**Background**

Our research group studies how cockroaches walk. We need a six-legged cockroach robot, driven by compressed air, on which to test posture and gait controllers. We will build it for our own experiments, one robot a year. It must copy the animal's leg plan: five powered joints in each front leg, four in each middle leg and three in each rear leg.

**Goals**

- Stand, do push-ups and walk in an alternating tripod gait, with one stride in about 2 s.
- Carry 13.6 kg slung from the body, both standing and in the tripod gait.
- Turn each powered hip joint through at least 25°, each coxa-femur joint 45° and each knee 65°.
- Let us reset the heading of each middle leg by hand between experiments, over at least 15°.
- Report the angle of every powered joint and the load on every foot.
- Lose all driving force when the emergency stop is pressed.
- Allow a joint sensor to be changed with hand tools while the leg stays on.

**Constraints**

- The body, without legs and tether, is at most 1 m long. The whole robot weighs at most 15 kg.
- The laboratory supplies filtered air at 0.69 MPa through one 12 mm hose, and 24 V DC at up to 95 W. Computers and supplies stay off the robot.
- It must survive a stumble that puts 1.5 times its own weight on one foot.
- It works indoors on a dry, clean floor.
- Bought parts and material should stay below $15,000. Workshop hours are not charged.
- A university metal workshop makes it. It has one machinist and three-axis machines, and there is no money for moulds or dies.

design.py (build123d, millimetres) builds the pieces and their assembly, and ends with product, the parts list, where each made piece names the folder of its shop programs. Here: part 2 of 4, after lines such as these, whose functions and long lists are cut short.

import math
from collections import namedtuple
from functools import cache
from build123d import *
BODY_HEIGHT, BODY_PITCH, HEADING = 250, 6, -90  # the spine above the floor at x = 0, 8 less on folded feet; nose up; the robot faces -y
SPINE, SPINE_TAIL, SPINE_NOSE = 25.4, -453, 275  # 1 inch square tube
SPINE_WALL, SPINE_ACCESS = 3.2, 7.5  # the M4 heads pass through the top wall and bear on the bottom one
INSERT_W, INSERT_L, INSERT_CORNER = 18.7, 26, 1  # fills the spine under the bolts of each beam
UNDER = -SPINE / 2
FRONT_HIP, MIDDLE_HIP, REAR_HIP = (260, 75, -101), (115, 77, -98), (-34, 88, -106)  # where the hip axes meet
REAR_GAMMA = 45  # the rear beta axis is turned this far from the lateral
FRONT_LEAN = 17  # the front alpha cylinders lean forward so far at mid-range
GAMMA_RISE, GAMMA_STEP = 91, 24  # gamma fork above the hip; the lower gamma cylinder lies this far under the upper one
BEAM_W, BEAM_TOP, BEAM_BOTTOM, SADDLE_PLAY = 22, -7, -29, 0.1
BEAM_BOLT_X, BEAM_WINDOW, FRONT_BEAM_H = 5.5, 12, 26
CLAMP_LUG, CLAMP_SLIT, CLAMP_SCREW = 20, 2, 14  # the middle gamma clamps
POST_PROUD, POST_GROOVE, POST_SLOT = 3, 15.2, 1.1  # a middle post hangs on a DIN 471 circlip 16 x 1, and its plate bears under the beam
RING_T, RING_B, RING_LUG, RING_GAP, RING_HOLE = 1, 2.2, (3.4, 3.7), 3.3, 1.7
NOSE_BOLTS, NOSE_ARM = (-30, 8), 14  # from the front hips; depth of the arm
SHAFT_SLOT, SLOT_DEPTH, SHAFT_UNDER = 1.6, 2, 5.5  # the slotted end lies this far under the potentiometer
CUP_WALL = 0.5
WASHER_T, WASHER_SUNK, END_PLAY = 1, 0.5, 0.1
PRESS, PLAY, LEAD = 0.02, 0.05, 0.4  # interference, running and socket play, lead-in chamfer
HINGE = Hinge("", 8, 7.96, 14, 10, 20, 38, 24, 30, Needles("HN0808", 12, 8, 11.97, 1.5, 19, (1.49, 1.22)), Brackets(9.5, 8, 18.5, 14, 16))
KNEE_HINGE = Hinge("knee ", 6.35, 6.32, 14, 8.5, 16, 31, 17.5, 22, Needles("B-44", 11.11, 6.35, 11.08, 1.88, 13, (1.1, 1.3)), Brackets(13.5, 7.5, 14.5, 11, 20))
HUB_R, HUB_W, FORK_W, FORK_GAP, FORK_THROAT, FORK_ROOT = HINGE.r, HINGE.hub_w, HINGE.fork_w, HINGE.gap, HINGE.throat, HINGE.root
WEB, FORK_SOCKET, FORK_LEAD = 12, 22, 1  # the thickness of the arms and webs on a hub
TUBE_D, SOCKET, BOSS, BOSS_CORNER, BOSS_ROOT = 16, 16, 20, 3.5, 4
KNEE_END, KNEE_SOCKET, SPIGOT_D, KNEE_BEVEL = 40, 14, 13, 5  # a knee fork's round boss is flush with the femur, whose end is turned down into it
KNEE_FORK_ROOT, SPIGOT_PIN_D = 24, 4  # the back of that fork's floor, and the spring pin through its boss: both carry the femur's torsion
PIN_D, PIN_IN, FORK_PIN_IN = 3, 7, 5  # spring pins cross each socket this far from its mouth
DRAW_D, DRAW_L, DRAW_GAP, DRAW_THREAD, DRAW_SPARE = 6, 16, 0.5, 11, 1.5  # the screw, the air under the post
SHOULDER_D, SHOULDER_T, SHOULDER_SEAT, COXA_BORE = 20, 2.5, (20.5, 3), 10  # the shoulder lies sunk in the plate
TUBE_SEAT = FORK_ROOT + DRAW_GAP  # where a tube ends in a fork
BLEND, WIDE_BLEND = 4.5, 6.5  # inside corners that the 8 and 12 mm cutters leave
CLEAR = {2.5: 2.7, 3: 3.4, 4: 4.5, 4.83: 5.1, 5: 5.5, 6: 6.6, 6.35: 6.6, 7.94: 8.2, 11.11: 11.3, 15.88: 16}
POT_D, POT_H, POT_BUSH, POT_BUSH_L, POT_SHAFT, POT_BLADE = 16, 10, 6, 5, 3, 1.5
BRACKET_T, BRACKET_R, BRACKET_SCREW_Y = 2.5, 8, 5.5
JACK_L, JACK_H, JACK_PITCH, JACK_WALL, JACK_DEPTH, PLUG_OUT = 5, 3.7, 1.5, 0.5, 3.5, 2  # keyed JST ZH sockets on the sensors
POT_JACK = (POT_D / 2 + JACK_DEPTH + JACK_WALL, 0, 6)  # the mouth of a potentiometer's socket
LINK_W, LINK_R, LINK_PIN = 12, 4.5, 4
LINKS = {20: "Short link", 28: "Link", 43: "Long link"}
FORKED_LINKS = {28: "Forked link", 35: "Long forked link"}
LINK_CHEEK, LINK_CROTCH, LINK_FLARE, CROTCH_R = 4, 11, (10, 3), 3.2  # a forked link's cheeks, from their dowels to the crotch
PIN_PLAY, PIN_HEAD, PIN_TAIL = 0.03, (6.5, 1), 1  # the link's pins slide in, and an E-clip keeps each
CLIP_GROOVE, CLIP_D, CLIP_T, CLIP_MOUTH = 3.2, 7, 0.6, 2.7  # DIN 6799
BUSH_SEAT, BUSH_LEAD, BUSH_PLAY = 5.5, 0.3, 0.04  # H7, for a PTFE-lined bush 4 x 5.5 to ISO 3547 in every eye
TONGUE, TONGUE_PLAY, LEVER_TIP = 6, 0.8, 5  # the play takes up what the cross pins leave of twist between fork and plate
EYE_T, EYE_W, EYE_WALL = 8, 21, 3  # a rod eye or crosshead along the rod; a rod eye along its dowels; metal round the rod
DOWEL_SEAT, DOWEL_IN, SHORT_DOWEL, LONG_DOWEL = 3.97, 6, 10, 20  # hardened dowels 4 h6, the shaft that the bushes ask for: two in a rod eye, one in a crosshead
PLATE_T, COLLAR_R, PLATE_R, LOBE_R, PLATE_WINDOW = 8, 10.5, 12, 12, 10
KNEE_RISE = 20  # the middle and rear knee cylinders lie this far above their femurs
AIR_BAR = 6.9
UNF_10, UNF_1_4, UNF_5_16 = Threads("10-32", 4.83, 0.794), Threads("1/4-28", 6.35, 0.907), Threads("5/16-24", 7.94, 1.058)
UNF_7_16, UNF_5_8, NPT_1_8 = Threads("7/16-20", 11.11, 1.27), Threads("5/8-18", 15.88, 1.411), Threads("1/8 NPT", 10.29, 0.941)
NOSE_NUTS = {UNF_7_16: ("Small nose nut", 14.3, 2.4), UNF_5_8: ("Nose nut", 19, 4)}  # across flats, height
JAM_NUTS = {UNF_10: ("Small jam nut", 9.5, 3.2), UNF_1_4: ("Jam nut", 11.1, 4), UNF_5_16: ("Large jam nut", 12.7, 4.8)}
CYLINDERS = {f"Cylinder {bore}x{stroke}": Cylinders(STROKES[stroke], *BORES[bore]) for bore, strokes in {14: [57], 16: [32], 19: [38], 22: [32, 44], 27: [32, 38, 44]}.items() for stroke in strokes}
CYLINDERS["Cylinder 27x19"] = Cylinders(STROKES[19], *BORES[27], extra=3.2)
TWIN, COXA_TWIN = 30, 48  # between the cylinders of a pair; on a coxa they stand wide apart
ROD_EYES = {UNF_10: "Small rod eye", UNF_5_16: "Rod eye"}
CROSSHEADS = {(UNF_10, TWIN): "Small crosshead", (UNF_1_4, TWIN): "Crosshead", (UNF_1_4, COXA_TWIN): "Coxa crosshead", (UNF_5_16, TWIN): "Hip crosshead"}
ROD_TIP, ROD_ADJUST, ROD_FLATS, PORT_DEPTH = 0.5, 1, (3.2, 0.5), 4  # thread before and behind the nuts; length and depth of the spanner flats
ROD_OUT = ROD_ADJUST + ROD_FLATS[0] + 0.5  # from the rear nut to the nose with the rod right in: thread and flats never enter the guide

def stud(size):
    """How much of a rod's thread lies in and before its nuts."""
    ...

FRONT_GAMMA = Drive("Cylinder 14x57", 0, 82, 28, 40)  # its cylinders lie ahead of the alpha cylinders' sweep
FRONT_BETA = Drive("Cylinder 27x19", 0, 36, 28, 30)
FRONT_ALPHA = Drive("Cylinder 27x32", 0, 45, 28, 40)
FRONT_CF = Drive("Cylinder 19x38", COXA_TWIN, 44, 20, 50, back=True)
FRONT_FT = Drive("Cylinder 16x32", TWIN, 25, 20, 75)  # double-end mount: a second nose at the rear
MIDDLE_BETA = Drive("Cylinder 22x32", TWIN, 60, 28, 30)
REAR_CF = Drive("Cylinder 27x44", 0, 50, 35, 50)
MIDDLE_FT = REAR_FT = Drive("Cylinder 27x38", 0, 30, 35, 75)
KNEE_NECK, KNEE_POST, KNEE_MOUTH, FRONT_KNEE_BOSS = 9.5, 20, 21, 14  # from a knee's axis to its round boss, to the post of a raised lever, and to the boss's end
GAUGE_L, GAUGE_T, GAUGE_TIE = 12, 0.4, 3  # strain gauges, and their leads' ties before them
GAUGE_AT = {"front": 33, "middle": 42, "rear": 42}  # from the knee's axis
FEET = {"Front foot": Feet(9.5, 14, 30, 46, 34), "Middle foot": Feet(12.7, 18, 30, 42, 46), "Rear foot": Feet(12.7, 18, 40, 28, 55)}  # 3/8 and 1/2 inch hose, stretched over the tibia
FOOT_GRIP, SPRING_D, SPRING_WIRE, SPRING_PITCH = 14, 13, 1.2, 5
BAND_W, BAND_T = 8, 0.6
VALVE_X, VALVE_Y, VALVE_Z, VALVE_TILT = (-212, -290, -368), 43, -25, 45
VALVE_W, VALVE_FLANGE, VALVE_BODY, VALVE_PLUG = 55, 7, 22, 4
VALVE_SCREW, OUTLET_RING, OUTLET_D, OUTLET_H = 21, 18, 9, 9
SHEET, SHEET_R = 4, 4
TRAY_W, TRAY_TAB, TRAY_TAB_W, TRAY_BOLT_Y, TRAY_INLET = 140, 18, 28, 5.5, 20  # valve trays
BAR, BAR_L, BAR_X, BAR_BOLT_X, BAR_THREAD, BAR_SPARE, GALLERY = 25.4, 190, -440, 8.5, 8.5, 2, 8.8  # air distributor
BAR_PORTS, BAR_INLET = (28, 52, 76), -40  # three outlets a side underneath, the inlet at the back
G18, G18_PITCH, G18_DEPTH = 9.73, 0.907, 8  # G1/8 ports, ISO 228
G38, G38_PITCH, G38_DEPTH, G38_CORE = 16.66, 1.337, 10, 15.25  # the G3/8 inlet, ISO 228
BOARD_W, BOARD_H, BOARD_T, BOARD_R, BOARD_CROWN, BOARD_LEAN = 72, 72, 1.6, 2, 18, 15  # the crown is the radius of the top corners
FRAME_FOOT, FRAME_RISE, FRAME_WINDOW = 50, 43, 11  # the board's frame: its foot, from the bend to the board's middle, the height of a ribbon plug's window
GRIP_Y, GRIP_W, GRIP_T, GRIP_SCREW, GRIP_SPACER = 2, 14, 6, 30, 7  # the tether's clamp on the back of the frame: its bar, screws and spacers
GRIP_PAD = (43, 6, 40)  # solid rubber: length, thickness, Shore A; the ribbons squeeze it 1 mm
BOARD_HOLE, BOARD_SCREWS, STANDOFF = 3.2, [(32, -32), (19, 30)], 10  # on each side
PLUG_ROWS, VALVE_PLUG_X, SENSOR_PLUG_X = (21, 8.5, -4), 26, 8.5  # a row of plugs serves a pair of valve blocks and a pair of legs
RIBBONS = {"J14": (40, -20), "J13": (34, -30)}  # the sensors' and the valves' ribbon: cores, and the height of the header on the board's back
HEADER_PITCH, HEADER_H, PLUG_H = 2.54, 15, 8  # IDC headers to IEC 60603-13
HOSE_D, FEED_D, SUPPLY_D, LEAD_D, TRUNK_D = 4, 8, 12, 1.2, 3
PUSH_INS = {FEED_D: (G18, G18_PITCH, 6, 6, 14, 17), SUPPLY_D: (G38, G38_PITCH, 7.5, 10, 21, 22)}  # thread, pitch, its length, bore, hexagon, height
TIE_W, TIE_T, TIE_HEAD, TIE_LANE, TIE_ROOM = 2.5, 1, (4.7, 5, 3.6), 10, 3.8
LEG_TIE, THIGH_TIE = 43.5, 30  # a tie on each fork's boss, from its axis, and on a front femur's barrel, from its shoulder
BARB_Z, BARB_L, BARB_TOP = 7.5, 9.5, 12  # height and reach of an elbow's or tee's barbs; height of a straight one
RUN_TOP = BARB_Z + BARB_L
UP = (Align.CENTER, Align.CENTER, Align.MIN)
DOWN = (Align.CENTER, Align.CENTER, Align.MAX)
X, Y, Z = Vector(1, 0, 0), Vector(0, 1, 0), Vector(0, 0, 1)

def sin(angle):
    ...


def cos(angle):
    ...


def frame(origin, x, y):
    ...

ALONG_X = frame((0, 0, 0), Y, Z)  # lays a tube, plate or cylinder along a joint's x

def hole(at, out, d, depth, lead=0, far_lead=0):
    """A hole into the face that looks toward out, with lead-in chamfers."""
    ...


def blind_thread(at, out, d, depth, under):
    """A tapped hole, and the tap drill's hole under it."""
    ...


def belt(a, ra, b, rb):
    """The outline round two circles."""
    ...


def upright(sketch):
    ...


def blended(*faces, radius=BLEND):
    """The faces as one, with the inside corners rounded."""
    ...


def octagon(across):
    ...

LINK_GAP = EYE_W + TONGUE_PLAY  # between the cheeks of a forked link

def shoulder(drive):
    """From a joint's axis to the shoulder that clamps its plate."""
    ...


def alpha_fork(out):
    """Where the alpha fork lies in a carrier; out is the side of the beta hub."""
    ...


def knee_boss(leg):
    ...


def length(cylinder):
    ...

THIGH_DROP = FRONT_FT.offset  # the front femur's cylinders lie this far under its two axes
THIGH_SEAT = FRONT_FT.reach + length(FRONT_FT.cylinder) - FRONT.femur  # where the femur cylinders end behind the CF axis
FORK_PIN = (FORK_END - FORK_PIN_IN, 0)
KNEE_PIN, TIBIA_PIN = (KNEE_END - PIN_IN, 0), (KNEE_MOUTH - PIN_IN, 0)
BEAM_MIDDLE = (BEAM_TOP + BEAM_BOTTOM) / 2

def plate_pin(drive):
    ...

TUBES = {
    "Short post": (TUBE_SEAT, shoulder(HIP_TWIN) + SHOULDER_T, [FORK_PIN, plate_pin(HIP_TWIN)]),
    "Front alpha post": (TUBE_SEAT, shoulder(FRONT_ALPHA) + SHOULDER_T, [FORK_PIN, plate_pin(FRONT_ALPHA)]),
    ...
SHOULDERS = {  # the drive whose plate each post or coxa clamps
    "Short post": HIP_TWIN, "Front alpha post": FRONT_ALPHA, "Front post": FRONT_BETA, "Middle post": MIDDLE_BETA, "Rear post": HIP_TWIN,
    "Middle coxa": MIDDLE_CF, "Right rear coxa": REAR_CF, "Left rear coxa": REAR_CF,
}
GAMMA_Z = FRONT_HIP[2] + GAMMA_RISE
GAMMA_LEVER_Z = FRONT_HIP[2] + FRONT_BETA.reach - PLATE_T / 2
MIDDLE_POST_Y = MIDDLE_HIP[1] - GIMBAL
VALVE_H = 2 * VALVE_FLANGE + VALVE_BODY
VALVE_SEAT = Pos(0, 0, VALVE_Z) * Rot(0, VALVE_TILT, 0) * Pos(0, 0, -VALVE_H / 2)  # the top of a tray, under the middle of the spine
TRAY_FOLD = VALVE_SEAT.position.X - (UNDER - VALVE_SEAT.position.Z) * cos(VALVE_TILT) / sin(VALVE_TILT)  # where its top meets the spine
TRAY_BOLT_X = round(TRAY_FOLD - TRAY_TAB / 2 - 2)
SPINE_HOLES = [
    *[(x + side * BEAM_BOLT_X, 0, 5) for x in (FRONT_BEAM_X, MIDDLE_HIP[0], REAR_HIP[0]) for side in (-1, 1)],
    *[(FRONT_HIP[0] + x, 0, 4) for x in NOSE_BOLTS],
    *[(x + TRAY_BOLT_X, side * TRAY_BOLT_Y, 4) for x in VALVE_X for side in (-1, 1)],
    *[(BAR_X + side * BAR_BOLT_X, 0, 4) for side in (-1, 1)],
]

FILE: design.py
@cache
def make_spine():
    with BuildPart() as spine:
        with BuildSketch(Plane.YZ.offset(SPINE_TAIL)):
            Rectangle(SPINE, SPINE)
        extrude(amount=SPINE_NOSE - SPINE_TAIL)
        chamfer(spine.edges().filter_by(Axis.X, reverse=True), LEAD)
        with BuildSketch(Plane.YZ.offset(SPINE_TAIL)):
            Rectangle(SPINE - 2 * SPINE_WALL, SPINE - 2 * SPINE_WALL)
        extrude(amount=SPINE_NOSE - SPINE_TAIL, mode=Mode.SUBTRACT)
        for x, y, d in SPINE_HOLES:
            hole((x, y, SPINE / 2), Z, CLEAR[d], SPINE)
            if d == 4:
                hole((x, y, SPINE / 2), Z, SPINE_ACCESS, SPINE_WALL)
    return spine.part


@cache
def make_spine_insert():
    with BuildPart() as insert:
        Box(INSERT_L, INSERT_W, INSERT_W)
        chamfer(insert.edges().filter_by(Axis.X), INSERT_CORNER)
        for side in (-1, 1):
            hole((side * BEAM_BOLT_X, 0, INSERT_W / 2), Z, CLEAR[5], INSERT_W)
    return insert.part


def saddle(bottom):
    """The notch in which a beam takes the spine, and the threads for its two bolts."""
    with Locations((0, 0, UNDER)):
        Box(BEAM_W, SPINE + SADDLE_PLAY, SPINE, align=UP, mode=Mode.SUBTRACT)
    for side in (-1, 1):
        hole((side * BEAM_BOLT_X, 0, UNDER), Z, 5, UNDER - bottom)


def beam_windows(y0, y1):
    return [side * y for side in (-1, 1) for y in range(y0, y1, BEAM_WINDOW + 4)]


@cache
def make_front_beam():
    with BuildPart() as beam:
        with BuildSketch(Plane.YZ):
            with Locations((0, GAMMA_Z)):
                SlotCenterToCenter(2 * FRONT_HIP[1], FRONT_BEAM_H)
        extrude(amount=BEAM_W / 2, both=True)
        saddle(GAMMA_Z - FRONT_BEAM_H / 2)
        for y in (-FRONT_HIP[1], FRONT_HIP[1]):
            hole((BEAM_W / 2, y, GAMMA_Z), X, TUBE_D + PLAY, BEAM_W, LEAD, LEAD)
            hole((0, y, GAMMA_Z + FRONT_BEAM_H / 2), Z, PIN_D, FRONT_BEAM_H)
        for y in beam_windows(32, FRONT_HIP[1] - TUBE_D):
            hole((BEAM_W / 2, y, GAMMA_Z), X, BEAM_WINDOW, BEAM_W)
    return beam.part


@cache
def make_middle_beam():
    """Its slit ends clamp the middle hip posts, so that their gamma angle is set by hand."""
    with BuildPart() as beam:
        with BuildSketch(Plane.XY.offset(BEAM_BOTTOM)):
            RectangleRounded(BEAM_W, 2 * (MIDDLE_POST_Y + CLAMP_LUG), 2)
        extrude(amount=BEAM_TOP - BEAM_BOTTOM)
        saddle(BEAM_BOTTOM)
        for side in (-1, 1):
            hole((0, side * MIDDLE_POST_Y, BEAM_TOP), Z, TUBE_D + PLAY, BEAM_TOP - BEAM_BOTTOM, LEAD, LEAD)
            with Locations((0, side * (MIDDLE_POST_Y + CLAMP_LUG / 2), BEAM_MIDDLE)):
                Box(CLAMP_SLIT, CLAMP_LUG, BEAM_TOP - BEAM_BOTTOM, mode=Mode.SUBTRACT)
            screw = (BEAM_W / 2, side * (MIDDLE_POST_Y + CLAMP_SCREW), BEAM_MIDDLE)
            hole(screw, X, 5, BEAM_W)
            hole(screw, X, CLEAR[5], BEAM_W / 2)
    return beam.part


def rear_axis(hand):
    return Vector(sin(REAR_GAMMA), -hand * cos(REAR_GAMMA), 0)


@cache
def make_rear_beam():
    with BuildPart() as beam:
        with BuildSketch(Plane.XY.offset(BEAM_BOTTOM)):
            SlotCenterToCenter(2 * REAR_HIP[1], BEAM_W, rotation=90)
        extrude(amount=BEAM_TOP - BEAM_BOTTOM)
        saddle(BEAM_BOTTOM)
        for hand in (-1, 1):
            post = Vector(0, -hand * REAR_HIP[1], BEAM_MIDDLE)
            hole((0, post.Y, BEAM_TOP), Z, TUBE_D + PLAY, BEAM_TOP - BEAM_BOTTOM, LEAD, LEAD)
            hole(post + rear_axis(hand) * (BEAM_W / 2), rear_axis(hand), PIN_D, BEAM_W + 7)
        for y in beam_windows(26, REAR_HIP[1] - TUBE_D):
            hole((0, y, BEAM_TOP), Z, BEAM_WINDOW, BEAM_TOP - BEAM_BOTTOM)
    return beam.part


@cache
def make_nose_bracket():
    """Holds the two gamma cylinders across the nose; drawn about the front hips."""
    e, heel = FRONT_GAMMA.offset, NOSE_BOLTS[0] - 8
    with BuildPart() as bracket:
        with BuildSketch(mode=Mode.PRIVATE) as arm:
            Polygon((heel, UNDER), (heel, UNDER - NOSE_ARM), (NOSE_BOLTS[1] + 8, UNDER - NOSE_ARM), (e, GAMMA_LEVER_Z - NOSE_ARM), (e, GAMMA_LEVER_Z + 5), (SPINE_NOSE - FRONT_HIP[0] + 10, UNDER), align=None)
        outline = blended(upright(arm.sketch), belt((e, GAMMA_LEVER_Z - GAMMA_STEP), HUB_R - 1, (e, GAMMA_LEVER_Z), HUB_R - 1), radius=WIDE_BLEND)
        extrude(Plane.XZ * outline, PLATE_T / 2, both=True)
        for crank in (0, GAMMA_STEP):
            hole((e, PLATE_T / 2, GAMMA_LEVER_Z - crank), Y, CLEAR[FRONT_GAMMA.size.nose.d], PLATE_T)  # for the 7/16-20 nose
        for x in NOSE_BOLTS:
            hole((x, 0, UNDER), Z, 4, NOSE_ARM)
    return bracket.part


TRAY_EDGE = VALVE_W / 2 + 1  # from a valve's middle to the tray's edges


def bent_strip(start, heading, runs):
    """The side view of a strip: straights (length) and bends (angle,), to the left if positive; the metal lies to the right."""
    faces, at = [], Location((*start, 0), heading)
    for run in runs:
        with BuildSketch() as part:
            if isinstance(run, tuple):
                pivot, turn = (0, SHEET_R if run[0] > 0 else -SHEET - SHEET_R), run[0]
                step = Pos(*pivot) * Rot(0, 0, turn) * Pos(0, -pivot[1])
                half = Pos(*pivot) * Rot(0, 0, turn / 2) * Pos(0, -pivot[1])
                top, under = [[(place * Pos(0, y)).position for place in (Location(), half, step)] for y in (0, -SHEET)]
                with BuildLine():
                    ThreePointArc(*top)
                    ThreePointArc(*under)
                    Line(top[0], under[0])
                    Line(top[2], under[2])
                make_face()
            else:
                step = Pos(run, 0)
                Rectangle(run, SHEET, align=(Align.MIN, Align.MAX))
        faces.append(at * upright(part.sketch))
        at = at * step
    return faces


TRAY_SETBACK = (SHEET + SHEET_R) * sin(VALVE_TILT / 2) / cos(VALVE_TILT / 2)
TRAY_NECK = (UNDER - VALVE_SEAT.position.Z) / sin(VALVE_TILT) - TRAY_SETBACK - TRAY_EDGE


@cache
def make_valve_tray():
    """Bent sheet under two valve blocks: a tab screwed under the spine, and the sloping tray."""
    seat = Plane(VALVE_SEAT)
    strip = bent_strip((TRAY_FOLD - TRAY_TAB, UNDER), 0, [TRAY_TAB - TRAY_SETBACK, (-VALVE_TILT,), TRAY_NECK, 2 * TRAY_EDGE])
    with BuildPart() as tray:
        for k, face in enumerate(strip):
            extrude(Plane.XZ * face, (TRAY_TAB_W if k < 3 else TRAY_W) / 2, both=True)
        for side in (-1, 1):
            hole((TRAY_BOLT_X, side * TRAY_BOLT_Y, UNDER), Z, 4, SHEET)  # M4
            hole(seat.from_local_coords((0, side * VALVE_Y, 0)), seat.z_dir, TRAY_INLET, SHEET)
            for corner in (-VALVE_SCREW, VALVE_SCREW):
                hole(seat.from_local_coords((corner, side * VALVE_Y + corner, 0)), seat.z_dir, 4, SHEET)  # M4
    return tray.part


@cache
def make_distributor():
    with BuildPart() as bar:
        Box(BAR, BAR_L, BAR)
        hole((0, BAR_L / 2, 0), Y, GALLERY, BAR_L)
        for side in (-1, 1):
            hole((0, side * BAR_L / 2, 0), Y * side, G18, G18_DEPTH + 1)  # G1/8 plugs
            blind_thread((side * BAR_BOLT_X, 0, BAR / 2), Z, 4, BAR_THREAD, BAR_SPARE)
            for y in BAR_PORTS:
                hole((0, side * y, -BAR / 2), -Z, G18, G18_DEPTH)  # G1/8 outlets
                hole((0, side * y, -BAR / 2), -Z, GALLERY, BAR / 2)
        hole((-BAR / 2, BAR_INLET, 0), -X, G38, G38_DEPTH)  # G3/8 inlet
        hole((-BAR / 2, BAR_INLET, 0), -X, G38_CORE, BAR / 2)
    return bar.part


BAR_AT = Pos(BAR_X, 0, UNDER - SHEET - BAR / 2)
FRAME_TOE = BAR_X + BAR / 2 + 2
BOARD_AT = Pos(FRAME_TOE - FRAME_FOOT, 0, UNDER + SHEET_R) * Rot(0, -BOARD_LEAN, 0) * Pos(STANDOFF - SHEET_R, 0, FRAME_RISE) * ALONG_X  # the board's plugs face forward
BOARD_HOLES = [(side * x, y) for x, y in BOARD_SCREWS for side in (-1, 1)]
GRIP_AT = BOARD_AT * Pos(0, GRIP_Y, -STANDOFF - SHEET) * Rot(0, 180, 0)  # on the frame's back; y points up
STATIONS = [(side, y) for side in (-1, 1) for y in PLUG_ROWS]
HEADERS = {  # in front, six for the valve blocks and six of another family for the legs' sensors; behind, two for the tether
    **{f"J{k + 1}": ("Plug 9-way", side * VALVE_PLUG_X, y) for k, (side, y) in enumerate(STATIONS)},
    **{f"J{k + 7}": ("Plug 20-way", side * SENSOR_PLUG_X, y) for k, (side, y) in enumerate(STATIONS)},
    **{name: (f"Header {ways}-way", 0, y) for name, (ways, y) in RIBBONS.items()},
}


def header_length(ways):
    return HEADER_PITCH * (ways / 2 + 3)


@cache
def make_board_frame():
    """Bent sheet: a foot between spine and distributor, and a plate that carries the board. The ribbons' plugs go in through its window."""
    back = Plane(BOARD_AT).offset(-STANDOFF)
    with BuildPart() as stand:
        for face in bent_strip((FRAME_TOE, UNDER - SHEET), 180, [FRAME_FOOT, (BOARD_LEAN - 90,), FRAME_RISE - BOARD_H / 2]):
            extrude(Plane.XZ * face, BOARD_W / 2, both=True)
        with BuildSketch(back) as plate:
            Rectangle(BOARD_W, BOARD_H)
            fillet(plate.vertices().group_by(Axis.Y)[-1], BOARD_CROWN)
        extrude(amount=-SHEET)
        with BuildSketch(back):
            for ways, y in RIBBONS.values():
                with Locations((0, y)):
                    RectangleRounded(header_length(ways), FRAME_WINDOW, BOARD_R)
        extrude(amount=-SHEET, mode=Mode.SUBTRACT)
        for side in (-1, 1):
            hole((BAR_X + side * BAR_BOLT_X, 0, UNDER), Z, CLEAR[4], SHEET)
        for x, y in [*BOARD_HOLES, (-GRIP_SCREW, GRIP_Y), (GRIP_SCREW, GRIP_Y)]:
            hole(back.from_local_coords((x, y, 0)), back.z_dir, 3, SHEET)  # M3
    return stand.part


@cache
def make_tether_clamp():
    with BuildPart() as bar:
        with BuildSketch():
            RectangleRounded(BOARD_W, GRIP_W, BOARD_R)
            with GridLocations(2 * GRIP_SCREW, 0, 2, 1):
                Circle(CLEAR[3] / 2, mode=Mode.SUBTRACT)
        extrude(amount=GRIP_T)
    return bar.part


@cache
def make_tether_board():
    with BuildPart() as board:
        with BuildSketch() as outline:
            Rectangle(BOARD_W, BOARD_H)
            fillet(outline.vertices().group_by(Axis.Y)[0], BOARD_R)
            fillet(outline.vertices().group_by(Axis.Y)[-1], BOARD_CROWN)
            with Locations(*BOARD_HOLES):
                Circle(BOARD_HOLE / 2, mode=Mode.SUBTRACT)
        extrude(amount=BOARD_T)
    return board.part


# Bought parts.


def turned(*points):
    """A solid of revolution about z through (radius, z)."""
    with BuildSketch(Plane.XZ) as profile:
        Polygon(*points, align=None)
    revolve(profile.sketch, Axis.Z)


def hexagon(across, z, height, mode=Mode.ADD):
    with BuildSketch(Plane.XY.offset(z)) as outline:
        RegularPolygon(across / 2, 6, major_radius=False)
    extrude(outline.sketch, height, mode=mode)


CAP_HEADS = {2.5: (4.5, 2), 3: (5.5, 2.5), 4: (7, 3), 5: (8.5, 4), 6: (10, 5)}  # head, key


@cache
def make_screw(d, long):
    head, key = CAP_HEADS[d]
    with BuildPart() as screw:
        turned((0, -long), (0.38 * d, -long), (d / 2, 0.12 * d - long), (d / 2, 0), (head / 2, 0), (head / 2, 0.9 * d), (head / 2 - 0.1 * d, d), (0, d))
        hexagon(key, 0.45 * d, d, Mode.SUBTRACT)
    return screw.part


@cache
def make_nut(d, across, height):
    with BuildPart() as nut:
        hexagon(across, 0, height)
        hole((0, 0, height), Z, d, height)
    return nut.part


@cache
def make_spring_pin(long, d=PIN_D):
    with BuildPart() as pin:
        Cylinder(d / 2, long)
        chamfer(pin.edges().filter_by(GeomType.CIRCLE), 0.3)
        Cylinder(d / 2 - d / 5, long, mode=Mode.SUBTRACT)
    return pin.part


PIN_GRIP = LINK_W + 2 * END_PLAY  # from a link pin's head to its groove


@cache
def make_link_pin():
    """The head's underside is at z = 0."""
    r, groove, (head, high) = (LINK_PIN - PIN_PLAY) / 2, -PIN_GRIP - CLIP_T - PLAY, PIN_HEAD
    with BuildPart() as pin:
        turned((0, groove - PIN_TAIL), (r - BUSH_LEAD, groove - PIN_TAIL), (r, groove - PIN_TAIL + BUSH_LEAD), (r, groove), (CLIP_GROOVE / 2, groove), (CLIP_GROOVE / 2, -PIN_GRIP), (r, -PIN_GRIP),
               (r, 0), (head / 2, 0), (head / 2, high), (0, high))
    return pin.part


@cache
def make_link_clip():
    with BuildPart() as clip:
        with BuildSketch():
            Circle(CLIP_D / 2)
            Circle(CLIP_GROOVE / 2, mode=Mode.SUBTRACT)
            Rectangle(CLIP_D, CLIP_MOUTH, align=(Align.MIN, Align.CENTER), mode=Mode.SUBTRACT)
        extrude(amount=CLIP_T)
    return clip.part


@cache
def make_dowel(long):
    with BuildPart() as dowel:
        Cylinder(LINK_PIN / 2, long)
        chamfer(dowel.edges().filter_by(GeomType.CIRCLE), BUSH_LEAD)
    return dowel.part


@cache
def make_link_bush(long):
    with BuildPart() as bush:
        Cylinder((BUSH_SEAT + PRESS) / 2, long)
        chamfer(bush.edges().filter_by(GeomType.CIRCLE), 0.2)
        Cylinder((LINK_PIN + BUSH_PLAY) / 2, long, mode=Mode.SUBTRACT)
    return bush.part


@cache
def make_circlip():
    inner, (wide, high) = POST_GROOVE / 2, RING_LUG
    across = (RING_GAP + wide) / 2
    with BuildPart() as ring:
        with BuildSketch():
            with Locations((0, 0.2 * RING_B)):
                Circle(inner + 0.8 * RING_B)
            with Locations((-across, -0.6 * inner), (across, -0.6 * inner)):
                Rectangle(wide, inner + high, align=(Align.CENTER, Align.MAX))
            Circle(inner + high, mode=Mode.INTERSECT)
            Circle(inner, mode=Mode.SUBTRACT)
            Rectangle(RING_GAP, inner + 2 * high, align=(Align.CENTER, Align.MAX), mode=Mode.SUBTRACT)
            with Locations((0, -math.sqrt((inner + high - RING_HOLE) ** 2 - across**2))), GridLocations(2 * across, 0, 2, 1):
                Circle(RING_HOLE / 2, mode=Mode.SUBTRACT)
        extrude(amount=RING_T)
    return ring.part


@cache
def make_bearing_cup(size):
    _, d, w, *_ = size.bearing
    with BuildPart() as cup:
        Cylinder(d / 2, w)
        chamfer(cup.edges().filter_by(GeomType.CIRCLE), 0.3)
        Cylinder(d / 2 - CUP_WALL, w - 2 * CUP_WALL, mode=Mode.SUBTRACT)
        Cylinder(size.shaft / 2 + 0.3, w, mode=Mode.SUBTRACT)
    return cup.part


@cache
def make_bearing_needles(size):
    middle, room = (size.shaft + size.bearing.needle) / 2, size.bearing.w - 2 * CUP_WALL
    with BuildPart() as needles:
        with BuildSketch():
            Circle(middle + 0.3)
            Circle(middle - 0.3, mode=Mode.SUBTRACT)
            with PolarLocations(middle, size.bearing.count):
                Circle(size.bearing.needle / 2 - 0.015)
        extrude(amount=room / 2 - 0.1, both=True)
    return needles.part


@cache
def make_thrust_washer(size):
    with BuildPart() as washer:
        Cylinder(size.washer / 2, WASHER_T)
        Cylinder(size.shaft / 2 + PLAY, WASHER_T, mode=Mode.SUBTRACT)
    return washer.part


def jack_width(ways):
    return JACK_PITCH * (ways + 1)


def plug_body(ways, mode=Mode.ADD):
    """A sensor lead's plug with its key; it goes in toward -x, and the socket's mouth is at x = 0."""
    with Locations(((PLUG_OUT - JACK_DEPTH) / 2, 0)):
        Box(PLUG_OUT + JACK_DEPTH, jack_width(ways) - 2 * JACK_WALL, JACK_H - 2 * JACK_WALL, mode=mode)
        Box(PLUG_OUT + JACK_DEPTH, JACK_PITCH, JACK_H / 2, align=UP, mode=mode)


def jack(mouth, ways):
    with Locations(mouth):
        Box(JACK_L, jack_width(ways), JACK_H, align=(Align.MAX, Align.CENTER, Align.CENTER))
        plug_body(ways, Mode.SUBTRACT)


@cache
def make_sensor_plug(ways):
    with BuildPart() as plug:
        plug_body(ways)
    return plug.part


@cache
def make_pot():
    with BuildPart() as pot:
        turned((POT_SHAFT / 2 + 0.03, -POT_BUSH_L), (POT_BUSH / 2, -POT_BUSH_L), (POT_BUSH / 2, 0), (POT_D / 2, 0), (POT_D / 2, POT_H - 1), (POT_D / 2 - 1, POT_H),
               (POT_D / 2 - 2, POT_H), (POT_D / 2 - 2, POT_H - 0.5), (0, POT_H - 0.5), (0, 3), (POT_SHAFT / 2 + 0.03, 3))
        jack(Pos(POT_JACK), 3)
    return pot.part


@cache
def make_pot_shaft():
    with BuildPart() as shaft:
        with Locations((0, 0, -POT_BUSH_L)):
            Cylinder(POT_SHAFT / 2, POT_BUSH_L + 2.95, align=UP)
            Box(POT_SHAFT - 0.4, POT_BLADE, SLOT_DEPTH + END_PLAY, align=DOWN)
    return shaft.part


def ports(name):
    """A cylinder's front and rear port: z points out of it, and on a side port x points to the rear."""
    c, end = CYLINDERS[name], length(name)
    side = lambda z: frame((c.outside / 2, 0, z), Z, -Y)
    return side(c.head / 2), Rot(0, 0, 180) * side(end - c.head / 2) if name == FRONT_FT.cylinder else Pos(0, 0, end)


@cache
def make_cylinder(name):
    """A stainless barrel rolled onto two aluminium heads; the shoulder is at z = 0 and the rod leaves toward -z."""
    c, end = CYLINDERS[name], length(name)
    r, nose, guide = c.outside / 2, c.nose.d / 2, c.rod.d / 2 + 0.05
    groove = lambda z: [(r, z - 0.8), (r - 0.4, z), (r, z + 0.8)]
    rear = [(nose, end), (nose, end + c.nose_l - 0.7), (nose - 0.7, end + c.nose_l), (0, end + c.nose_l)] if name == FRONT_FT.cylinder else [(0, end)]
    with BuildPart() as body:
        turned((guide, -c.nose_l), (nose - 0.7, -c.nose_l), (nose, 0.7 - c.nose_l), (nose, 0), (r - 0.5, 0), (r, 0.5), *groove(c.head - 1), *groove(end - c.head + 1), (r, end - 0.7), (r - 0.7, end), *rear,
               (0, end - c.head / 2 + 2), (guide, end - c.head / 2 + 2), (guide, end - c.head), (c.bore / 2, end - c.head), (c.bore / 2, c.head), (guide + 0.6, c.head), (guide + 0.6, c.head / 2 - 2), (guide, c.head / 2 - 2))
        for port in map(Plane, ports(name)):
            hole(port.origin, port.z_dir, c.port.d, PORT_DEPTH)
            hole(port.origin, port.z_dir, 3, c.head if abs(port.z_dir.Z) > 0.5 else r)
    return body.part


def rod_length(name):
    """From the back of the rear jam nut to the piston's crown."""
    c = CYLINDERS[name]
    return ROD_OUT + c.extra + c.nose_l + length(name) - c.head - 0.3


@cache
def make_rod(name):
    """Rod and piston, with spanner flats and the lips of two U-cups; its rear jam nut begins at z = 0."""
    c, top = CYLINDERS[name], rod_length(name)
    low, r, rod_r = top - (c.dead - 2 * c.head - 0.6), c.bore / 2 - 0.04, c.rod.d / 2
    with BuildPart() as rod:
        turned((0, -stud(c)), (rod_r - 0.5, -stud(c)), (rod_r, 0.5 - stud(c)), (rod_r, low), (r, low), (r, low + 2), (r - 1.5, low + 4),
               (r - 0.2, low + 4), (r - 0.2, top - 4), (r - 1.5, top - 4), (r, top - 2), (r, top), (0, top))
        with Locations((0, 0, ROD_ADJUST)), GridLocations(c.rod.d, 0, 2, 1):
            Box(2 * ROD_FLATS[1], c.rod.d, ROD_FLATS[0], align=UP, mode=Mode.SUBTRACT)
    return rod.part


def barb(out, start, end, at=(0, 0, 0)):
    with Locations(Plane(at, z_dir=out).offset(start)):
        Cylinder(1.3, end - start, align=UP)
    with Locations(Plane(at, z_dir=out).offset(end)):
        Cone(1.7, 1.3, 3, align=DOWN)

FITTINGS = {  # for 4 mm hose: thread, hexagon, barbs along x, height of a barb along z
    "Port barb": (NPT_1_8, 11.1, 0, BARB_TOP),
    "Port elbow": (NPT_1_8, 11.1, 1, 0),
    "Port tee": (NPT_1_8, 11.1, 2, 0),
    "Port run tee": (NPT_1_8, 11.1, 1, RUN_TOP),
    "Small port elbow": (UNF_10, 7.9, 1, 0),
    "Small port tee": (UNF_10, 7.9, 2, 0),
    "Small port run tee": (UNF_10, 7.9, 1, RUN_TOP),
}


@cache
def make_port_fitting(name):
    port, across, ways, top = FITTINGS[name]
    with BuildPart() as fitting:
        with Locations((0, 0, 0.5)):
            Cylinder(port.d / 2, PORT_DEPTH, align=DOWN)
        hexagon(across, 0.5, 3.5)
        if top:
            barb(Z, 0, top)
        if ways:
            with Locations((0, 0, 1)):
                Cylinder(3.2, BARB_Z + 1.5, align=UP)
            for out in (X, -X)[:ways]:
                barb(out, 0, BARB_L, (0, 0, BARB_Z))
            hole((BARB_L, 0, BARB_Z), X, 1.8, BARB_L * ways)
        hole((0, 0, -PORT_DEPTH), -Z, 2, PORT_DEPTH + (top or BARB_Z + 1))
    return fitting.part


@cache
def make_push_in(tube):
    d, _, long, bore, across, high = PUSH_INS[tube]
    with BuildPart() as fitting:
        turned((0, -long), (d / 2, -long), (d / 2, 0), (tube / 2 + 2.5, 0), (tube / 2 + 2.5, high - 3), (tube / 2 + 1, high - 3), (tube / 2 + 1, high - 1.5), (tube / 2 + 2.5, high - 1.5), (tube / 2 + 2.5, high), (0, high))
        hexagon(across, 0, 6)
        hole((0, 0, high), Z, tube + 0.1, high - 4)
        hole((0, 0, high), Z, bore, high + long)
    return fitting.part


@cache
def make_plug():
    with BuildPart() as plug:
        turned((0, -7), (G18 / 2, -7), (G18 / 2, 0), (7, 0), (7, 2.5), (6.5, 3), (0, 3))
        hexagon(5, -1, 5, Mode.SUBTRACT)
    return plug.part


OUTLETS = [(OUTLET_RING * cos(a), OUTLET_RING * sin(a)) for a in [22.5 + 45 * k for k in range(8)]]


def valve_bolt_holes():
    for corner in (-VALVE_SCREW, VALVE_SCREW):
        hole((corner, corner, 0), -Z, 4.2, VALVE_H)


@cache
def make_valve_base():
    with BuildPart() as base:
        with BuildSketch():
            RectangleRounded(VALVE_W, VALVE_W, 3)
        extrude(amount=VALVE_FLANGE)
        hole((0, 0, 0), -Z, G18, VALVE_FLANGE)
        valve_bolt_holes()
    return base.part


@cache
def make_valve_body():
    with BuildPart() as body:
        with BuildSketch(Plane.XY.offset(VALVE_FLANGE)):
            RectangleRounded(VALVE_W - 1, VALVE_W - 1, 3)
        extrude(amount=VALVE_BODY)
        hole((0, 0, VALVE_FLANGE), -Z, 2 * OUTLET_RING + 4, 4)  # the chamber that feeds all eight shutters
        for x, y in OUTLETS:
            hole((x, y, VALVE_FLANGE), -Z, 2, VALVE_BODY)
        with Locations((0.5 - VALVE_W / 2, 0, VALVE_H / 2)):
            Box(2 * VALVE_PLUG, 22, 7)  # the coils' connector
        valve_bolt_holes()
    return body.part


@cache
def make_valve_cover():
    with BuildPart() as cover:
        with BuildSketch(Plane.XY.offset(VALVE_H)):
            RectangleRounded(VALVE_W, VALVE_W, 3)
        extrude(amount=-VALVE_FLANGE)
        with Locations(*[(x, y, VALVE_H) for x, y in OUTLETS]):
            Cylinder(OUTLET_D / 2, OUTLET_H, align=UP)
        for x, y in OUTLETS:
            hole((x, y, VALVE_H + OUTLET_H), Z, HOSE_D + 0.1, OUTLET_H)
            hole((x, y, VALVE_H), Z, 2, VALVE_FLANGE)
        hole((0, 0, VALVE_H), Z, 8, VALVE_FLANGE)  # exhaust
        valve_bolt_holes()
    return cover.part


def foot_path(foot, s):
    """The place on a foot's middle line, s from the tibia's tip: x along it, bending toward y."""
    arc = math.radians(foot.bend) * foot.radius
    angle = math.degrees(min(max(s, 0), arc) / foot.radius)
    return Pos(0, foot.radius) * Rot(0, 0, angle) * Pos(min(s, 0) + max(s - arc, 0), -foot.radius)


def foot_length(foot):
    return math.radians(foot.bend) * foot.radius + foot.toe


@cache
def make_foot(name):
    foot = FEET[name]
    arc = foot_length(foot) - foot.toe
    with BuildPart() as hose:
        with BuildLine() as path:
            Line((-FOOT_GRIP, 0), (0, 0))
            ThreePointArc(*[foot_path(foot, s).position for s in (0, arc / 2, arc)])
            Line(*[foot_path(foot, s).position for s in (arc, arc + foot.toe)])
        with BuildSketch(Plane.YZ.offset(-FOOT_GRIP)):
            Circle(foot.outside / 2)
            Circle(foot.bore / 2, mode=Mode.SUBTRACT)
        sweep(path=path.wire())
    return hose.part


@cache
def make_foot_spring(name):
    foot = FEET[name]
    r, turns = (SPRING_D - SPRING_WIRE) / 2, int((foot_length(foot) - 3) / SPRING_PITCH)
    points = [(foot_path(foot, SPRING_WIRE + SPRING_PITCH * k / 8) * Pos(0, r * cos(45 * k), r * sin(45 * k))).position for k in range(8 * turns + 1)]
    with BuildPart() as spring:
        with BuildLine() as coil:
            wire = Spline(*points)
        with BuildSketch(Plane(wire @ 0, z_dir=wire % 0)):
            Circle(SPRING_WIRE / 2)
        sweep(path=coil.wire(), is_frenet=True)
    return spring.part


@cache
def make_hose_clamp(d):
    with BuildPart() as clamp:
        with BuildSketch(Plane.YZ):
            Circle(d / 2 + BAND_T)
            with Locations((d / 2 + 3, 0)):
                RectangleRounded(7, 11, 2)
            Circle(d / 2, mode=Mode.SUBTRACT)
        extrude(amount=BAND_W / 2, both=True)
        with BuildSketch(Plane.XY.offset(5.5)):
            with Locations((0, d / 2 + 3.5)):
                RegularPolygon(3, 6, major_radius=False)
        extrude(amount=5)
    return clamp.part


def gauge_jack(d):
    """The mouth of a gauge's socket, which faces the knee."""
    return Pos(GAUGE_L - JACK_L, 0, (d + JACK_H + GAUGE_T / 2) / 2) * Rot(0, 0, 180)


@cache
def make_gauge(d):
    """A foil bridge under its coat, half round the tibia, with a socket bonded on its back."""
    with BuildPart() as gauge:
        with BuildSketch(Plane.YZ):
            Circle(d / 2 + GAUGE_T)
            Circle(d / 2, mode=Mode.SUBTRACT)
            with Locations((0, -d / 2)):
                Rectangle(2 * d, d, mode=Mode.SUBTRACT)
        extrude(amount=GAUGE_L)
        jack(gauge_jack(d), 4)
    return gauge.part


@cache
def make_spacer(high):
    with BuildPart() as spacer:
        Cylinder(3, high, align=UP)
        hole((0, 0, high), Z, 3.2, high)
    return spacer.part


@cache
def make_clamp_pad():
    long, thick, _ = GRIP_PAD
    with BuildPart() as pad:
        Box(long, GRIP_W, thick, align=DOWN)
    return pad.part


@cache
def make_leg_tie(d=0):
    """Drawn tight round a fork's boss, or a tube of this diameter, and the leads that lie on it toward z."""
    half, r = (d or BOSS) / 2, TIE_ROOM / 2
    with BuildPart() as tie:
        with BuildSketch(mode=Mode.PRIVATE) as loop:
            if d:
                add(belt((0, 0), half, (0, half + r), r))
            else:
                add(octagon(BOSS))
                Polygon((half - BOSS_CORNER, half), (r / 2, half + TIE_ROOM), (-r / 2, half + TIE_ROOM), (BOSS_CORNER - half, half), align=None)
        with BuildSketch(Plane.YZ):
            add(loop.sketch)
            offset(amount=TIE_T, kind=Kind.INTERSECTION)
            add(loop.sketch, mode=Mode.SUBTRACT)
        extrude(amount=TIE_W / 2, both=True)
        with Locations((0, 0, -half - TIE_T / 2)):
            Box(TIE_HEAD[0], TIE_HEAD[1], TIE_HEAD[2] - TIE_T / 2, align=DOWN)
    return tie.part


@cache
def make_cable_tie():
    """Drawn tight round the spine and the leads on top of it, with its head underneath."""
    half, top = SPINE / 2, SPINE / 2 + TIE_ROOM
    with BuildPart() as tie:
        with BuildSketch(Plane.YZ):
            loop = Polygon((-half, -half), (half, -half), (half, half + 1), (half - 1, top), (1 - half, top), (-half, half + 1), align=None)
            offset(amount=TIE_T)
            add(loop, mode=Mode.SUBTRACT)
        extrude(amount=TIE_W / 2, both=True)
        with Locations((0, 0, UNDER)):
            Box(*TIE_HEAD, align=DOWN)
    return tie.part


@cache
def make_header(ways):
    long = header_length(ways)
    with BuildPart() as header:
        Box(long, 8.9, 9, align=UP)
        Box(long - 3, 6, HEADER_H, align=UP)
        with Locations((0, -3, 0)):
            Box(3.8, 2, HEADER_H - 4, align=UP)
    return header.part


@cache
def make_wire_plug(long, wide):
    """A keyed wire-to-board header, with its plug in it."""
    with BuildPart() as plug:
        Box(long, wide, PLUG_H - 3, align=UP)
        Box(long - 1.5, wide - 0.5, PLUG_H, align=UP)
        with Locations((0, -wide / 2, 0)):
            Box(long / 3, 1, PLUG_H - 1, align=UP)
    return plug.part


# The assembly: each function places its copies, and gives the steps that put them there.
BODY = Pos(0, 0, BODY_HEIGHT) * Rot(0, 0, HEADING) * Rot(0, -BODY_PITCH, 0)
SIDES = (("right", 1), ("left", -1))
OVER, OUT = Rot(180, 0, 0), Rot(0, -90, 0)  # OUT turns x to where z was
places, bodies, homes = {}, {"body": []}, {}
joins, joints, loops, drives, stops, ties = [], [], [], [], [], []
ends = {}  # where hoses and leads end: the body, and a frame whose x points out of the fitting


def spot(at, *point):
    return [round(c, 6) + 0 for c in (at * Pos(*point)).position]


def way(at, v):
    return [round(c, 9) + 0 for c in (at * Pos(v)).position - at.position]


def put(piece, at, body):
    places.setdefault(piece, []).append(at)
    name = f"{piece}-{len(places[piece])}"
    bodies.setdefault(body, []).append(name)
    homes[name] = body
    return name


def step(names, at=None, v=None, travel=0):
    names = [names] if isinstance(names, str) else list(names)
    return {"put": names, "from": way(at, v), "travel": travel} if travel else {"put": names}


def aside(name, steps, at, v, travel):
    """What is built aside, and then goes in as one."""
    return [{"group": name, "steps": steps}, step("@" + name, at, v, travel)]


def pinned(block, tube, at, long=BOSS, d=PIN_D):
    """A socket is bonded with retaining compound, and a spring pin along z clocks it."""
    pin = put(f"Spring pin {d}x{long}", at, homes[block])
    joins.extend([[tube, block, "glue"], [pin, block, "press"]])
    return [step(pin, at, Z, long + 4)]


def bearings(fork, at, child, size=HINGE):
    steps = []
    for side in (1, -1):
        seat = at * Pos(0, 0, side * (size.fork_w + size.gap) / 4)
        cup = put(size.named("bearing cup"), seat, homes[fork])
        joins.append([cup, fork, "press"])
        steps.append(step([cup, put(size.named("bearing needles"), seat, child)], at, Z * side, size.bearing.w + 2))
    return steps


def washers(hub, at, size=HINGE):
    """They are bonded into their recesses, and go into the fork with the hub."""
    rise = (size.hub_w + WASHER_T) / 2 - WASHER_SUNK
    pair = {side: put(size.named("thrust washer"), at * Pos(0, 0, side * rise), homes[hub]) for side in (1, -1)}
    joins.extend([washer, hub, "glue"] for washer in pair.values())
    return [step(washer, at, Z * side, 4) for side, washer in pair.items()]


def pressed(piece, holder, at, v, travel):
    name = put(piece, at, homes[holder])
    joins.append([name, holder, "press"])
    return step(name, at, v, travel)


def bush(eye, at, point):
    return pressed("Link bush", eye, at * Pos(*point), Z, TONGUE + 1)


def plugged(name, piece, sensor, mouth):
    plug = put(piece, mouth, homes[sensor])
    joins.append([plug, sensor, "press"])
    ends[name] = (homes[sensor], mouth * Pos(PLUG_OUT))
    return step(plug, mouth, X, JACK_DEPTH + 0.5)


def tied(name, holder, at, d=0):
    """The tie that anchors a leg's leads just before this sensor; x of its frame points back along them."""
    tie = put(f"Tube tie {d:.0f}" if d else "Leg tie", at, homes[holder])
    joins.append([tie, holder, "tie"])
    ties.append(tie)
    ends[name + " tie"] = (homes[holder], at * Pos(0, 0, ((d or BOSS) + TIE_ROOM) / 2))


def pivot(name, fork, hub, at, angle, swing, pot_side, tie=True, size=HINGE):
    """Shaft and potentiometer of the joint at this frame. The potentiometer is nutted to its bracket first, and both go on as one."""
    parent, child = homes[fork], homes[hub]
    fixed = at if pot_side > 0 else at * OVER
    moving = at * Rot(0, 0, angle) * (Location() if pot_side > 0 else OVER)
    shaft = put(size.named("joint shaft"), moving, child)
    joins.append([shaft, hub, "press"])
    joints.append({"name": name, "type": "hinge", "on": parent, "moves": child, "at": spot(at, 0, 0, 0), "axis": way(at, Z), "range": [round(end * swing / 2 - angle, 2) for end in (-1, 1)]})
    top = Pos(0, 0, size.fork_w / 2 + size.bracket.high)
    pot = [put("Potentiometer", fixed * top, parent), put("Potentiometer shaft", moving * top, child)]
    joins.append([pot[1], shaft, "glue"])  # silicone fills the slot round the blade: no backlash, and it pulls off by hand
    sensor = [step(put(size.named("pot bracket"), fixed * Pos(0, 0, size.fork_w / 2), parent)), step(pot, fixed, Z, 10), step(put("Pot nut", fixed * top * Pos(0, 0, -BRACKET_T) * OVER, parent), fixed, -Z, 10)]
    if tie:
        tied(name, fork, fixed * Pos(LEG_TIE))
    return [
        step(shaft, fixed, Z, size.fork_w + 4),
        *aside(name + " sensor", sensor, fixed, Z, 10),
        step([put(f"Screw M2.5x{size.bracket.screw_l}", fixed * top * Pos(x, y), parent) for x, y in size.screws], fixed, Z, size.bracket.screw_l + 1),
        plugged(name, "Pot plug", pot[0], fixed * top * Pos(POT_JACK)),
    ]


def fitting(drive, end, role, hand):
    """The fitting in a port, and how far it is turned. A hip pair's jumper is a loop between two barbs that point the same way; on the legs they face each other."""
    if drive is FRONT_GAMMA:
        return "Small port elbow", hand * (-90 if end == "front" else 45)
    if drive is FRONT_FT:
        turn = 90 * hand * (-1 if end == "front" else 1)
        return ("Small port elbow", -turn) if role < 0 else ("Small port run tee", turn) if end == "front" else ("Small port tee", -turn)
    if drive.twin == COXA_TWIN:
        turn = 90 * hand * (1 if (end == "front") == drive.back else -1)
        return ("Port elbow", turn) if role < 0 else ("Port run tee", -turn) if drive.back and end == "rear" else ("Port tee", turn)
    if role:
        turn = 180 * (end == "rear" and drive is not MIDDLE_BETA)
        return ("Port tee", turn) if role > 0 else ("Port elbow", turn + 180)
    return "Port barb" if end == "rear" and drive in (FRONT_BETA, FRONT_ALPHA) else "Port elbow", 0


def link_frame(drive, at, angle):
    (x0, y0), (x1, y1) = drive.pins(angle)
    return at * Pos(x0, y0) * Rot(0, 0, math.degrees(math.atan2(y1 - y0, x1 - x0)))


def rod_end(name, drive, at, angle):
    """The rod eye or crosshead between its jam nuts, and the link on its dowels."""
    rod, body, link_at = drive.size.rod, name + " rod", link_frame(drive, at, angle)
    at, (nut, _, high) = at * Pos(*drive.pins(angle)[1]), JAM_NUTS[rod]
    head = put(CROSSHEADS[rod, drive.twin] if drive.twin else ROD_EYES[rod], at, body)
    link = put((LINKS if drive.twin else FORKED_LINKS)[drive.link], link_at, name + " link")
    rear, front = ([put(nut, at * Pos(x, 0, z) * ALONG_X, body) for z in drive.rods] for x in (EYE_T / 2, -EYE_T / 2 - high))
    on = [step(rear, at, -X, stud(drive.size) + 1), step(head, at, -X, EYE_T + high + 1), step(front, at, -X, high + 1)]
    if drive.twin:
        steps = [step(head), *aside(name + " link", [step(link), bush(link, link_at, (drive.link, 0))], link_at, -X, EYE_T + 2), pressed(f"Dowel 4x{LONG_DOWEL}", head, at, Z, drive.twin + 4)]
        return [on[0], *aside(name + " rod end", steps, at, -X, EYE_T + high + 1), on[2]]
    bushes = [pressed("Short link bush", link, link_at * Pos(drive.link, 0, side * (LINK_GAP + LINK_CHEEK) / 2), Z * side, LINK_CHEEK + 1) for side in (1, -1)]
    dowels = [pressed(f"Dowel 4x{SHORT_DOWEL}", head, at * Pos(0, 0, side * (EYE_W / 2 - DOWEL_IN + SHORT_DOWEL / 2)), Z * side, SHORT_DOWEL + 1) for side in (1, -1)]
    fork = [*aside(name + " link", [step(link), *bushes], link_at, Y, 12), *dowels]
    if name != "right front gamma":
        return [*on, *fork]
    # The left gamma cylinder, fitted first, leaves no room to press a dowel: this end is built on the bench and goes onto the lever with the rod pushed in, which is then screwed through it.
    built, going_on = aside(name + " rod end", [step(head), *fork, step(front, at, Y, 12)], at, Y, 16)
    return [on[0], built, {**going_on, "aside": {copy: way(at, X * (stud(drive.size) + 1)) for copy in (bodies[body][0], *rear)}}]


def cylinders(name, drive, parent, at, angle, hand=1):
    """A joint's cylinders with their nuts and fittings, the rod end and the link. A pair is fed on the side hand of z."""
    c, rod_body, pin_x = drive.size, name + " rod", drive.pins(angle)[1][0]
    steps, fittings = [], []
    for z in drive.rods:
        # The side ports keep clear of the gamma rods, the floor and the opposite leg.
        clock = {FRONT_BETA: -90 * hand, FRONT_CF: 180, FRONT_FT: 180, MIDDLE_FT: 90 * hand, REAR_FT: 90 * hand, REAR_CF: 90 * hand}.get(drive, 0)
        seat = at * Pos(drive.reach, drive.offset, z) * ALONG_X
        pair = [put(drive.cylinder, seat * Rot(0, 0, clock), parent), put(drive.cylinder + " rod", at * Pos(pin_x + drive.eye, drive.offset, z) * ALONG_X, rod_body)]
        nut = put(NOSE_NUTS[c.nose][0], seat * Pos(0, 0, -PLATE_T) * OVER * Rot(0, 0, 30), parent)
        out = drive.reach - pin_x - drive.eye + stud(c) + 1
        steps += [step(pair, at, X, out), step(nut, at, -X, out - PLATE_T)]
        for end, port in zip(("front", "rear"), ports(drive.cylinder)):
            kind, turn = fitting(drive, end, z * hand, hand)
            port = seat * Rot(0, 0, clock) * port * Rot(0, 0, turn)
            fittings.append(step(put(kind, port, parent), port, Z, PORT_DEPTH + 1))
            _, _, ways, top = FITTINGS[kind]
            barbs = [port * Pos(0, 0, top) * OUT] * bool(top) + [port * Rot(0, 0, 180 * k) * Pos(BARB_L, 0, BARB_Z) for k in range(ways)]
            ends.update({f"{name} {end}{part}": (parent, tip) for part, tip in zip([" twin"] if z * hand < 0 else ["", " tee"], barbs)})
    travel = [round(pin_x - drive.pins(end * drive.swing / 2)[1][0], 2) for end in (-1, 1)]
    joints.append({"name": name + " stroke", "type": "slide", "on": parent, "moves": rod_body, "at": spot(at, drive.reach, drive.offset, 0), "axis": way(at, -X), "range": travel})
    push = AIR_BAR / 10 * math.pi / 4 * c.bore**2 * len(drive.rods) * drive.lever / 1000  # N m
    # Rated is the pull at the ends of the range, where the lever is shortest, and peak the push at mid-range; seal friction is left out, and of twins one is named
    arm = min(abs(drive.pins(end * drive.swing / 2)[1][0] - drive.pins(end * (drive.swing / 2 - 1))[1][0]) for end in (-1, 1)) / math.radians(1)
    drives.append({"joint": name, "by": pair, "rated": round(push * (1 - (c.rod.d / c.bore) ** 2) * arm / drive.lever, 1), "peak": round(push, 1), "speed": 200})
    return [*steps, *fittings, *rod_end(name, drive, at, angle)]


def transmission(name, drive, child, at, angle, pin_side=1):
    """The pin that joins the link to the lever, and its clip."""
    (x0, y0), (x1, y1) = drive.pins(angle)
    link_body, link_at = name + " link", link_frame(drive, at, angle)
    head = link_at * Rot(90 - 90 * pin_side, 0, 0) * Pos(0, 0, LINK_W / 2)
    pin, clip = put("Link pin", head, link_body), put("Link clip", head * Pos(0, 0, -PIN_GRIP - CLIP_T) * Rot(0, 0, -90 * pin_side), link_body)
    joins.append([clip, pin, "clamp"])
    joints.append({"name": name + " link", "type": "hinge", "on": name + " rod", "moves": link_body, "at": spot(at, x1, y1, 0), "axis": way(at, Z)})
    loops.append({"between": [link_body, child], "at": spot(at, x0, y0, 0), "axis": way(at, Z)})
    return [step(pin, at, Z * pin_side, LINK_W + 3), step(clip, link_at, Y, CLIP_D)]


def put_plate(piece, drive, at, body):
    return put(piece, at * Pos(drive.reach - PLATE_T) * ALONG_X, body)


def strut(fork, tube_name, at, plate=None, head=None, pin_side=1):
    """The tube in a fork's socket. With a plate, the tube goes through that and any head, and its screw is tightened before the bond sets and the pins go in."""
    tube = put(tube_name, at * Pos(TUBE_SEAT) * ALONG_X, homes[fork])
    steps = [step(tube, at, X, FORK_SOCKET + 2)]
    if plate:
        drive, screw = SHOULDERS[tube_name], put(f"Screw M{DRAW_D}x{DRAW_L}", at * Pos(FORK_THROAT) * OUT, homes[fork])
        steps = [*[step(piece, at, X, 5) for piece in (head, plate) if piece], step(tube, at, X, shoulder(drive) - FORK_ROOT + SHOULDER_SEAT[1] + 2), step(screw, at, -X, FORK_THROAT + HUB_R + DRAW_L),
                 *pinned(plate, tube, at * Pos(plate_pin(drive)[0]) * Rot(90 - 90 * pin_side, 0, 0))]
    return tube, [*steps, *pinned(fork, tube, at * Pos(FORK_PIN[0]))]


def knee_angle(knee_at, leg, foot, roll):
    """The FT angle at which the foot lies on the floor."""
    low, high = -REAR_FT.swing / 2, REAR_FT.swing / 2
    for _ in range(24):
        angle = (low + high) / 2
        at = ankle(knee_at * Rot(0, 0, angle + leg.knee - 90), leg, roll)
        lowest = min((at * foot_path(foot, foot_length(foot) * k / 20)).position.Z for k in range(21)) - foot.outside / 2
        low, high = (angle, high) if lowest < 0 else (low, angle)
    return angle


def ankle(tibia_at, leg, roll):
    return tibia_at * Pos(-leg.tibia) * Rot(roll, 0, 0) * Rot(0, 0, 180)


def tibia(side, kind, leg, hand, fork, knee_at, drive_at, angle, drive, roll):
    """Knee block, tibia, gauge and foot, hung in the femur's fork."""
    name, title = f"{side} {kind}", kind.capitalize()
    body, foot, at = name + " tibia", FEET[title + " foot"], knee_at * Rot(0, 0, angle + leg.knee - 90)
    front, along = kind == "front", at * Rot(0, 0, 180)
    knee, seat = put(title + " knee", at if front or hand > 0 else at * OVER, body), along * Rot(0 if front else 90, 0, 0)
    tube = put(title + " tibia", seat * Pos(KNEE_MOUTH - KNEE_SOCKET) * ALONG_X, body)
    gauge_at = along * Pos(GAUGE_AT[kind]) * Rot(90 - 90 * hand, 0, 0)
    gauge, tip = put(f"Strain gauge {leg.tibia_d}", gauge_at, body), ankle(at, leg, hand * roll)
    tied(name + " load", tube, gauge_at * Pos(-GAUGE_TIE) * Rot(0, 0, 180), leg.tibia_d)
    hose, clamp = put(title + " foot", tip, body), put(f"Foot clamp {foot.outside}", tip * Pos(-FOOT_GRIP / 2), body)
    joins.extend([[gauge, tube, "glue"], [hose, tube, "press"], [clamp, hose, "clamp"]])
    shoe = [step(hose), step(clamp, tip, -X, FOOT_GRIP)]
    if not front:
        spring = put(title + " foot spring", tip, body)
        joins.append([spring, hose, "press"])
        shoe.insert(1, {"put": [spring], "in_place": "threaded"})
    steps = [step(knee), *washers(knee, at, KNEE_HINGE), bush(knee, drive_at, drive.pins(angle)[0]), step(tube, along, X, KNEE_SOCKET + 2), *pinned(knee, tube, seat * Pos(TIBIA_PIN[0]), knee_boss(leg)),
             step(gauge, gauge_at, Z, 10), plugged(name + " load", "Gauge plug", gauge, gauge_at * gauge_jack(leg.tibia_d)), *aside(name + " foot", shoe, tip, X, FOOT_GRIP + 2)]
    return [*aside(body, steps, knee_at, -X, 45), *pivot(name + " FT", fork, knee, knee_at, angle, drive.swing, hand, False, KNEE_HINGE), *transmission(name + " FT", drive, body, drive_at, angle, hand)]


def femur(side, kind, leg, hand, coxa_fork, cf_at, cf_drive, stance):
    """The coxa's cylinders, and the femur with all below it, hung in the coxa's fork. The middle one lies on the same side of the coxa as those cylinders."""
    name, title, middle = f"{side} {kind}", kind.capitalize(), kind == "middle"
    before = cylinders(name + " CF", cf_drive, homes[coxa_fork], cf_at, stance["cf"], -hand if middle else hand)
    body, drive, top = name + " femur", {"front": FRONT_FT, "middle": MIDDLE_FT, "rear": REAR_FT}[kind], -hand if middle else hand
    at = cf_at * Rot(0, 0, stance["cf"] + 180 + (leg.fold if middle else -leg.fold))
    knee_at = at * Pos(-leg.femur, -leg.aside) * Rot(180 * middle, 0, 0)
    angle = knee_angle(knee_at, leg, FEET[title + " foot"], hand * stance["roll"])
    fork = put("Lower femur block" if kind == "front" else "Knee fork", knee_at, body)
    root = put("Upper femur block" if kind == "front" else title + " femur root", at, body)
    steps, drive_at = [step(fork), *bearings(fork, knee_at, name + " tibia", KNEE_HINGE)], knee_at * Pos(0, 0, 0 if kind == "front" else hand * KNEE_RISE)
    if kind == "front":
        steps += [*cylinders(name + " FT", drive, body, knee_at, angle, hand), step(root, at, X, drive.size.nose_l + 1),
                  step([put("Small nose nut", at * Pos(THIGH_SEAT + PLATE_T, THIGH_DROP, z) * ALONG_X * Rot(0, 0, 30), body) for z in drive.rods], at, X, 6)]
        barrel = f"{drive.cylinder}-{len(places[drive.cylinder]) - (hand < 0)}"
        tied(name + " FT", barrel, knee_at * Pos(drive.reach + THIGH_TIE, THIGH_DROP, hand * TWIN / 2) * Rot(90 - 45 * hand, 0, 0), drive.size.outside)
    else:
        start, _, (fork_pin, collar_pin, root_pin) = TUBES[title + " femur"]
        tube = put(title + " femur", knee_at * Pos(start) * ALONG_X, body)
        plate = put("Knee plate", knee_at * Pos(collar_pin[0]) * frame((0, 0, 0), Y, Z * hand), body)
        tied(name + " FT", tube, knee_at * Pos(LEG_TIE) * Rot(90 - 90 * hand, 0, 0), TUBE_D)
        steps += [step(tube, knee_at, X, KNEE_SOCKET + 2), *pinned(fork, tube, knee_at * Pos(fork_pin[0]), TUBE_D, SPIGOT_PIN_D), step(plate, knee_at, X, leg.femur - collar_pin[0]), *pinned(plate, tube, knee_at * Pos(collar_pin[0])),
                  step(root, at, X, SOCKET + 2), *pinned(root, tube, knee_at * Pos(root_pin[0])), *cylinders(name + " FT", drive, body, drive_at, angle, hand)]
    steps += [*washers(root, at), bush(root, cf_at, cf_drive.pins(stance["cf"])[0]), *tibia(side, kind, leg, hand, fork, knee_at, drive_at, angle, drive, stance["roll"])]
    after = transmission(name + " CF", cf_drive, body, cf_at, stance["cf"], top)
    if cf_drive.back:  # between the rods there is no room for the link's pin: the crosshead is pinned to the femur first, and slides onto the rods with it
        *before, built, going_on, nuts = before
        steps, after = [*steps, built, going_on, *after], [nuts]
    return [*before, *aside(body, steps, cf_at, -X, 45), *pivot(name + " CF", coxa_fork, root, cf_at, stance["cf"], cf_drive.swing, top), *after]


def coxa(side, kind, leg, hand, hip_fork, hip_at, axis, hip_drive, cf_drive, stance):
    """The coxa with all below it, hung in the hip's last fork."""
    name = f"{side} {kind}"
    body, at = name + " coxa", hip_at * Rot(0, 0, stance[axis] - leg.swing)
    along = at * Pos(-leg.drop) * Rot(0, -hand * leg.skew, 0)
    cf_at = along * Pos(-leg.coxa) * Rot(hand * leg.twist, 0, 0)
    tube_name = "Middle coxa" if kind == "middle" else body.capitalize()
    fork, head = put("Front coxa fork" if kind == "front" else "Fork", cf_at, body), put("Front coxa head" if kind == "front" else body.capitalize() + " head", at, body)
    plate = None if kind == "front" else put_plate(kind.capitalize() + " coxa plate", cf_drive, cf_at, body)
    tube, parts = strut(fork, tube_name, cf_at, plate, *([head, hand] if kind == "middle" else []))
    if kind != "middle":
        parts.append(step(head, along, X, SOCKET + 2))
    pin_at = along * Pos(TUBES[tube_name][2][-1][0] - leg.coxa) * Rot(0 if kind == "front" else 90, 0, 0)
    steps = [step(fork), *bearings(fork, cf_at, name + " femur"), *parts, *pinned(head, tube, pin_at), *washers(head, at), bush(head, hip_at, hip_drive.pins(stance[axis])[0]),
             *femur(side, kind, leg, hand, fork, cf_at, cf_drive, stance)]
    joint = f"{name} {axis}"
    return [*aside(body, steps, hip_at, -X, 45), *pivot(joint, hip_fork, head, hip_at, stance[axis], hip_drive.swing, hand), *transmission(joint, hip_drive, body, hip_at, stance[axis], -hand if kind == "middle" else 1)]


def gimbal(side, kind, leg, hand, beta_fork, beta_at, beta_drive, alpha_drive, cf_drive, stance):
    """The beta carrier with all below it, hung in the beta fork."""
    name, front = f"{side} {kind}", kind == "front"
    body, at, out = name + " carrier", beta_at * Rot(0, 0, stance["beta"] + FRONT_LEAN * front), -hand if front else hand
    carrier, alpha_at = put(f"{side.capitalize()} {kind} carrier", at, body), at * alpha_fork(out)
    steps = [step(carrier), *washers(carrier, at), bush(carrier, beta_at, beta_drive.pins(stance["beta"])[0]), *bearings(carrier, alpha_at, name + " coxa"),
             *strut(carrier, "Front alpha post" if front else "Short post", alpha_at, put_plate("Front alpha plate" if front else "Hip twin plate", alpha_drive, alpha_at, body))[1],
             *cylinders(name + " alpha", alpha_drive, body, alpha_at, stance["alpha"], -hand), *coxa(side, kind, leg, hand, carrier, alpha_at, "alpha", alpha_drive, cf_drive, stance)]
    return [*aside(body, steps, beta_at, -X, 45), *pivot(name + " beta", beta_fork, carrier, beta_at, stance["beta"], beta_drive.swing, -out), *transmission(name + " beta", beta_drive, body, beta_at, stance["beta"])]
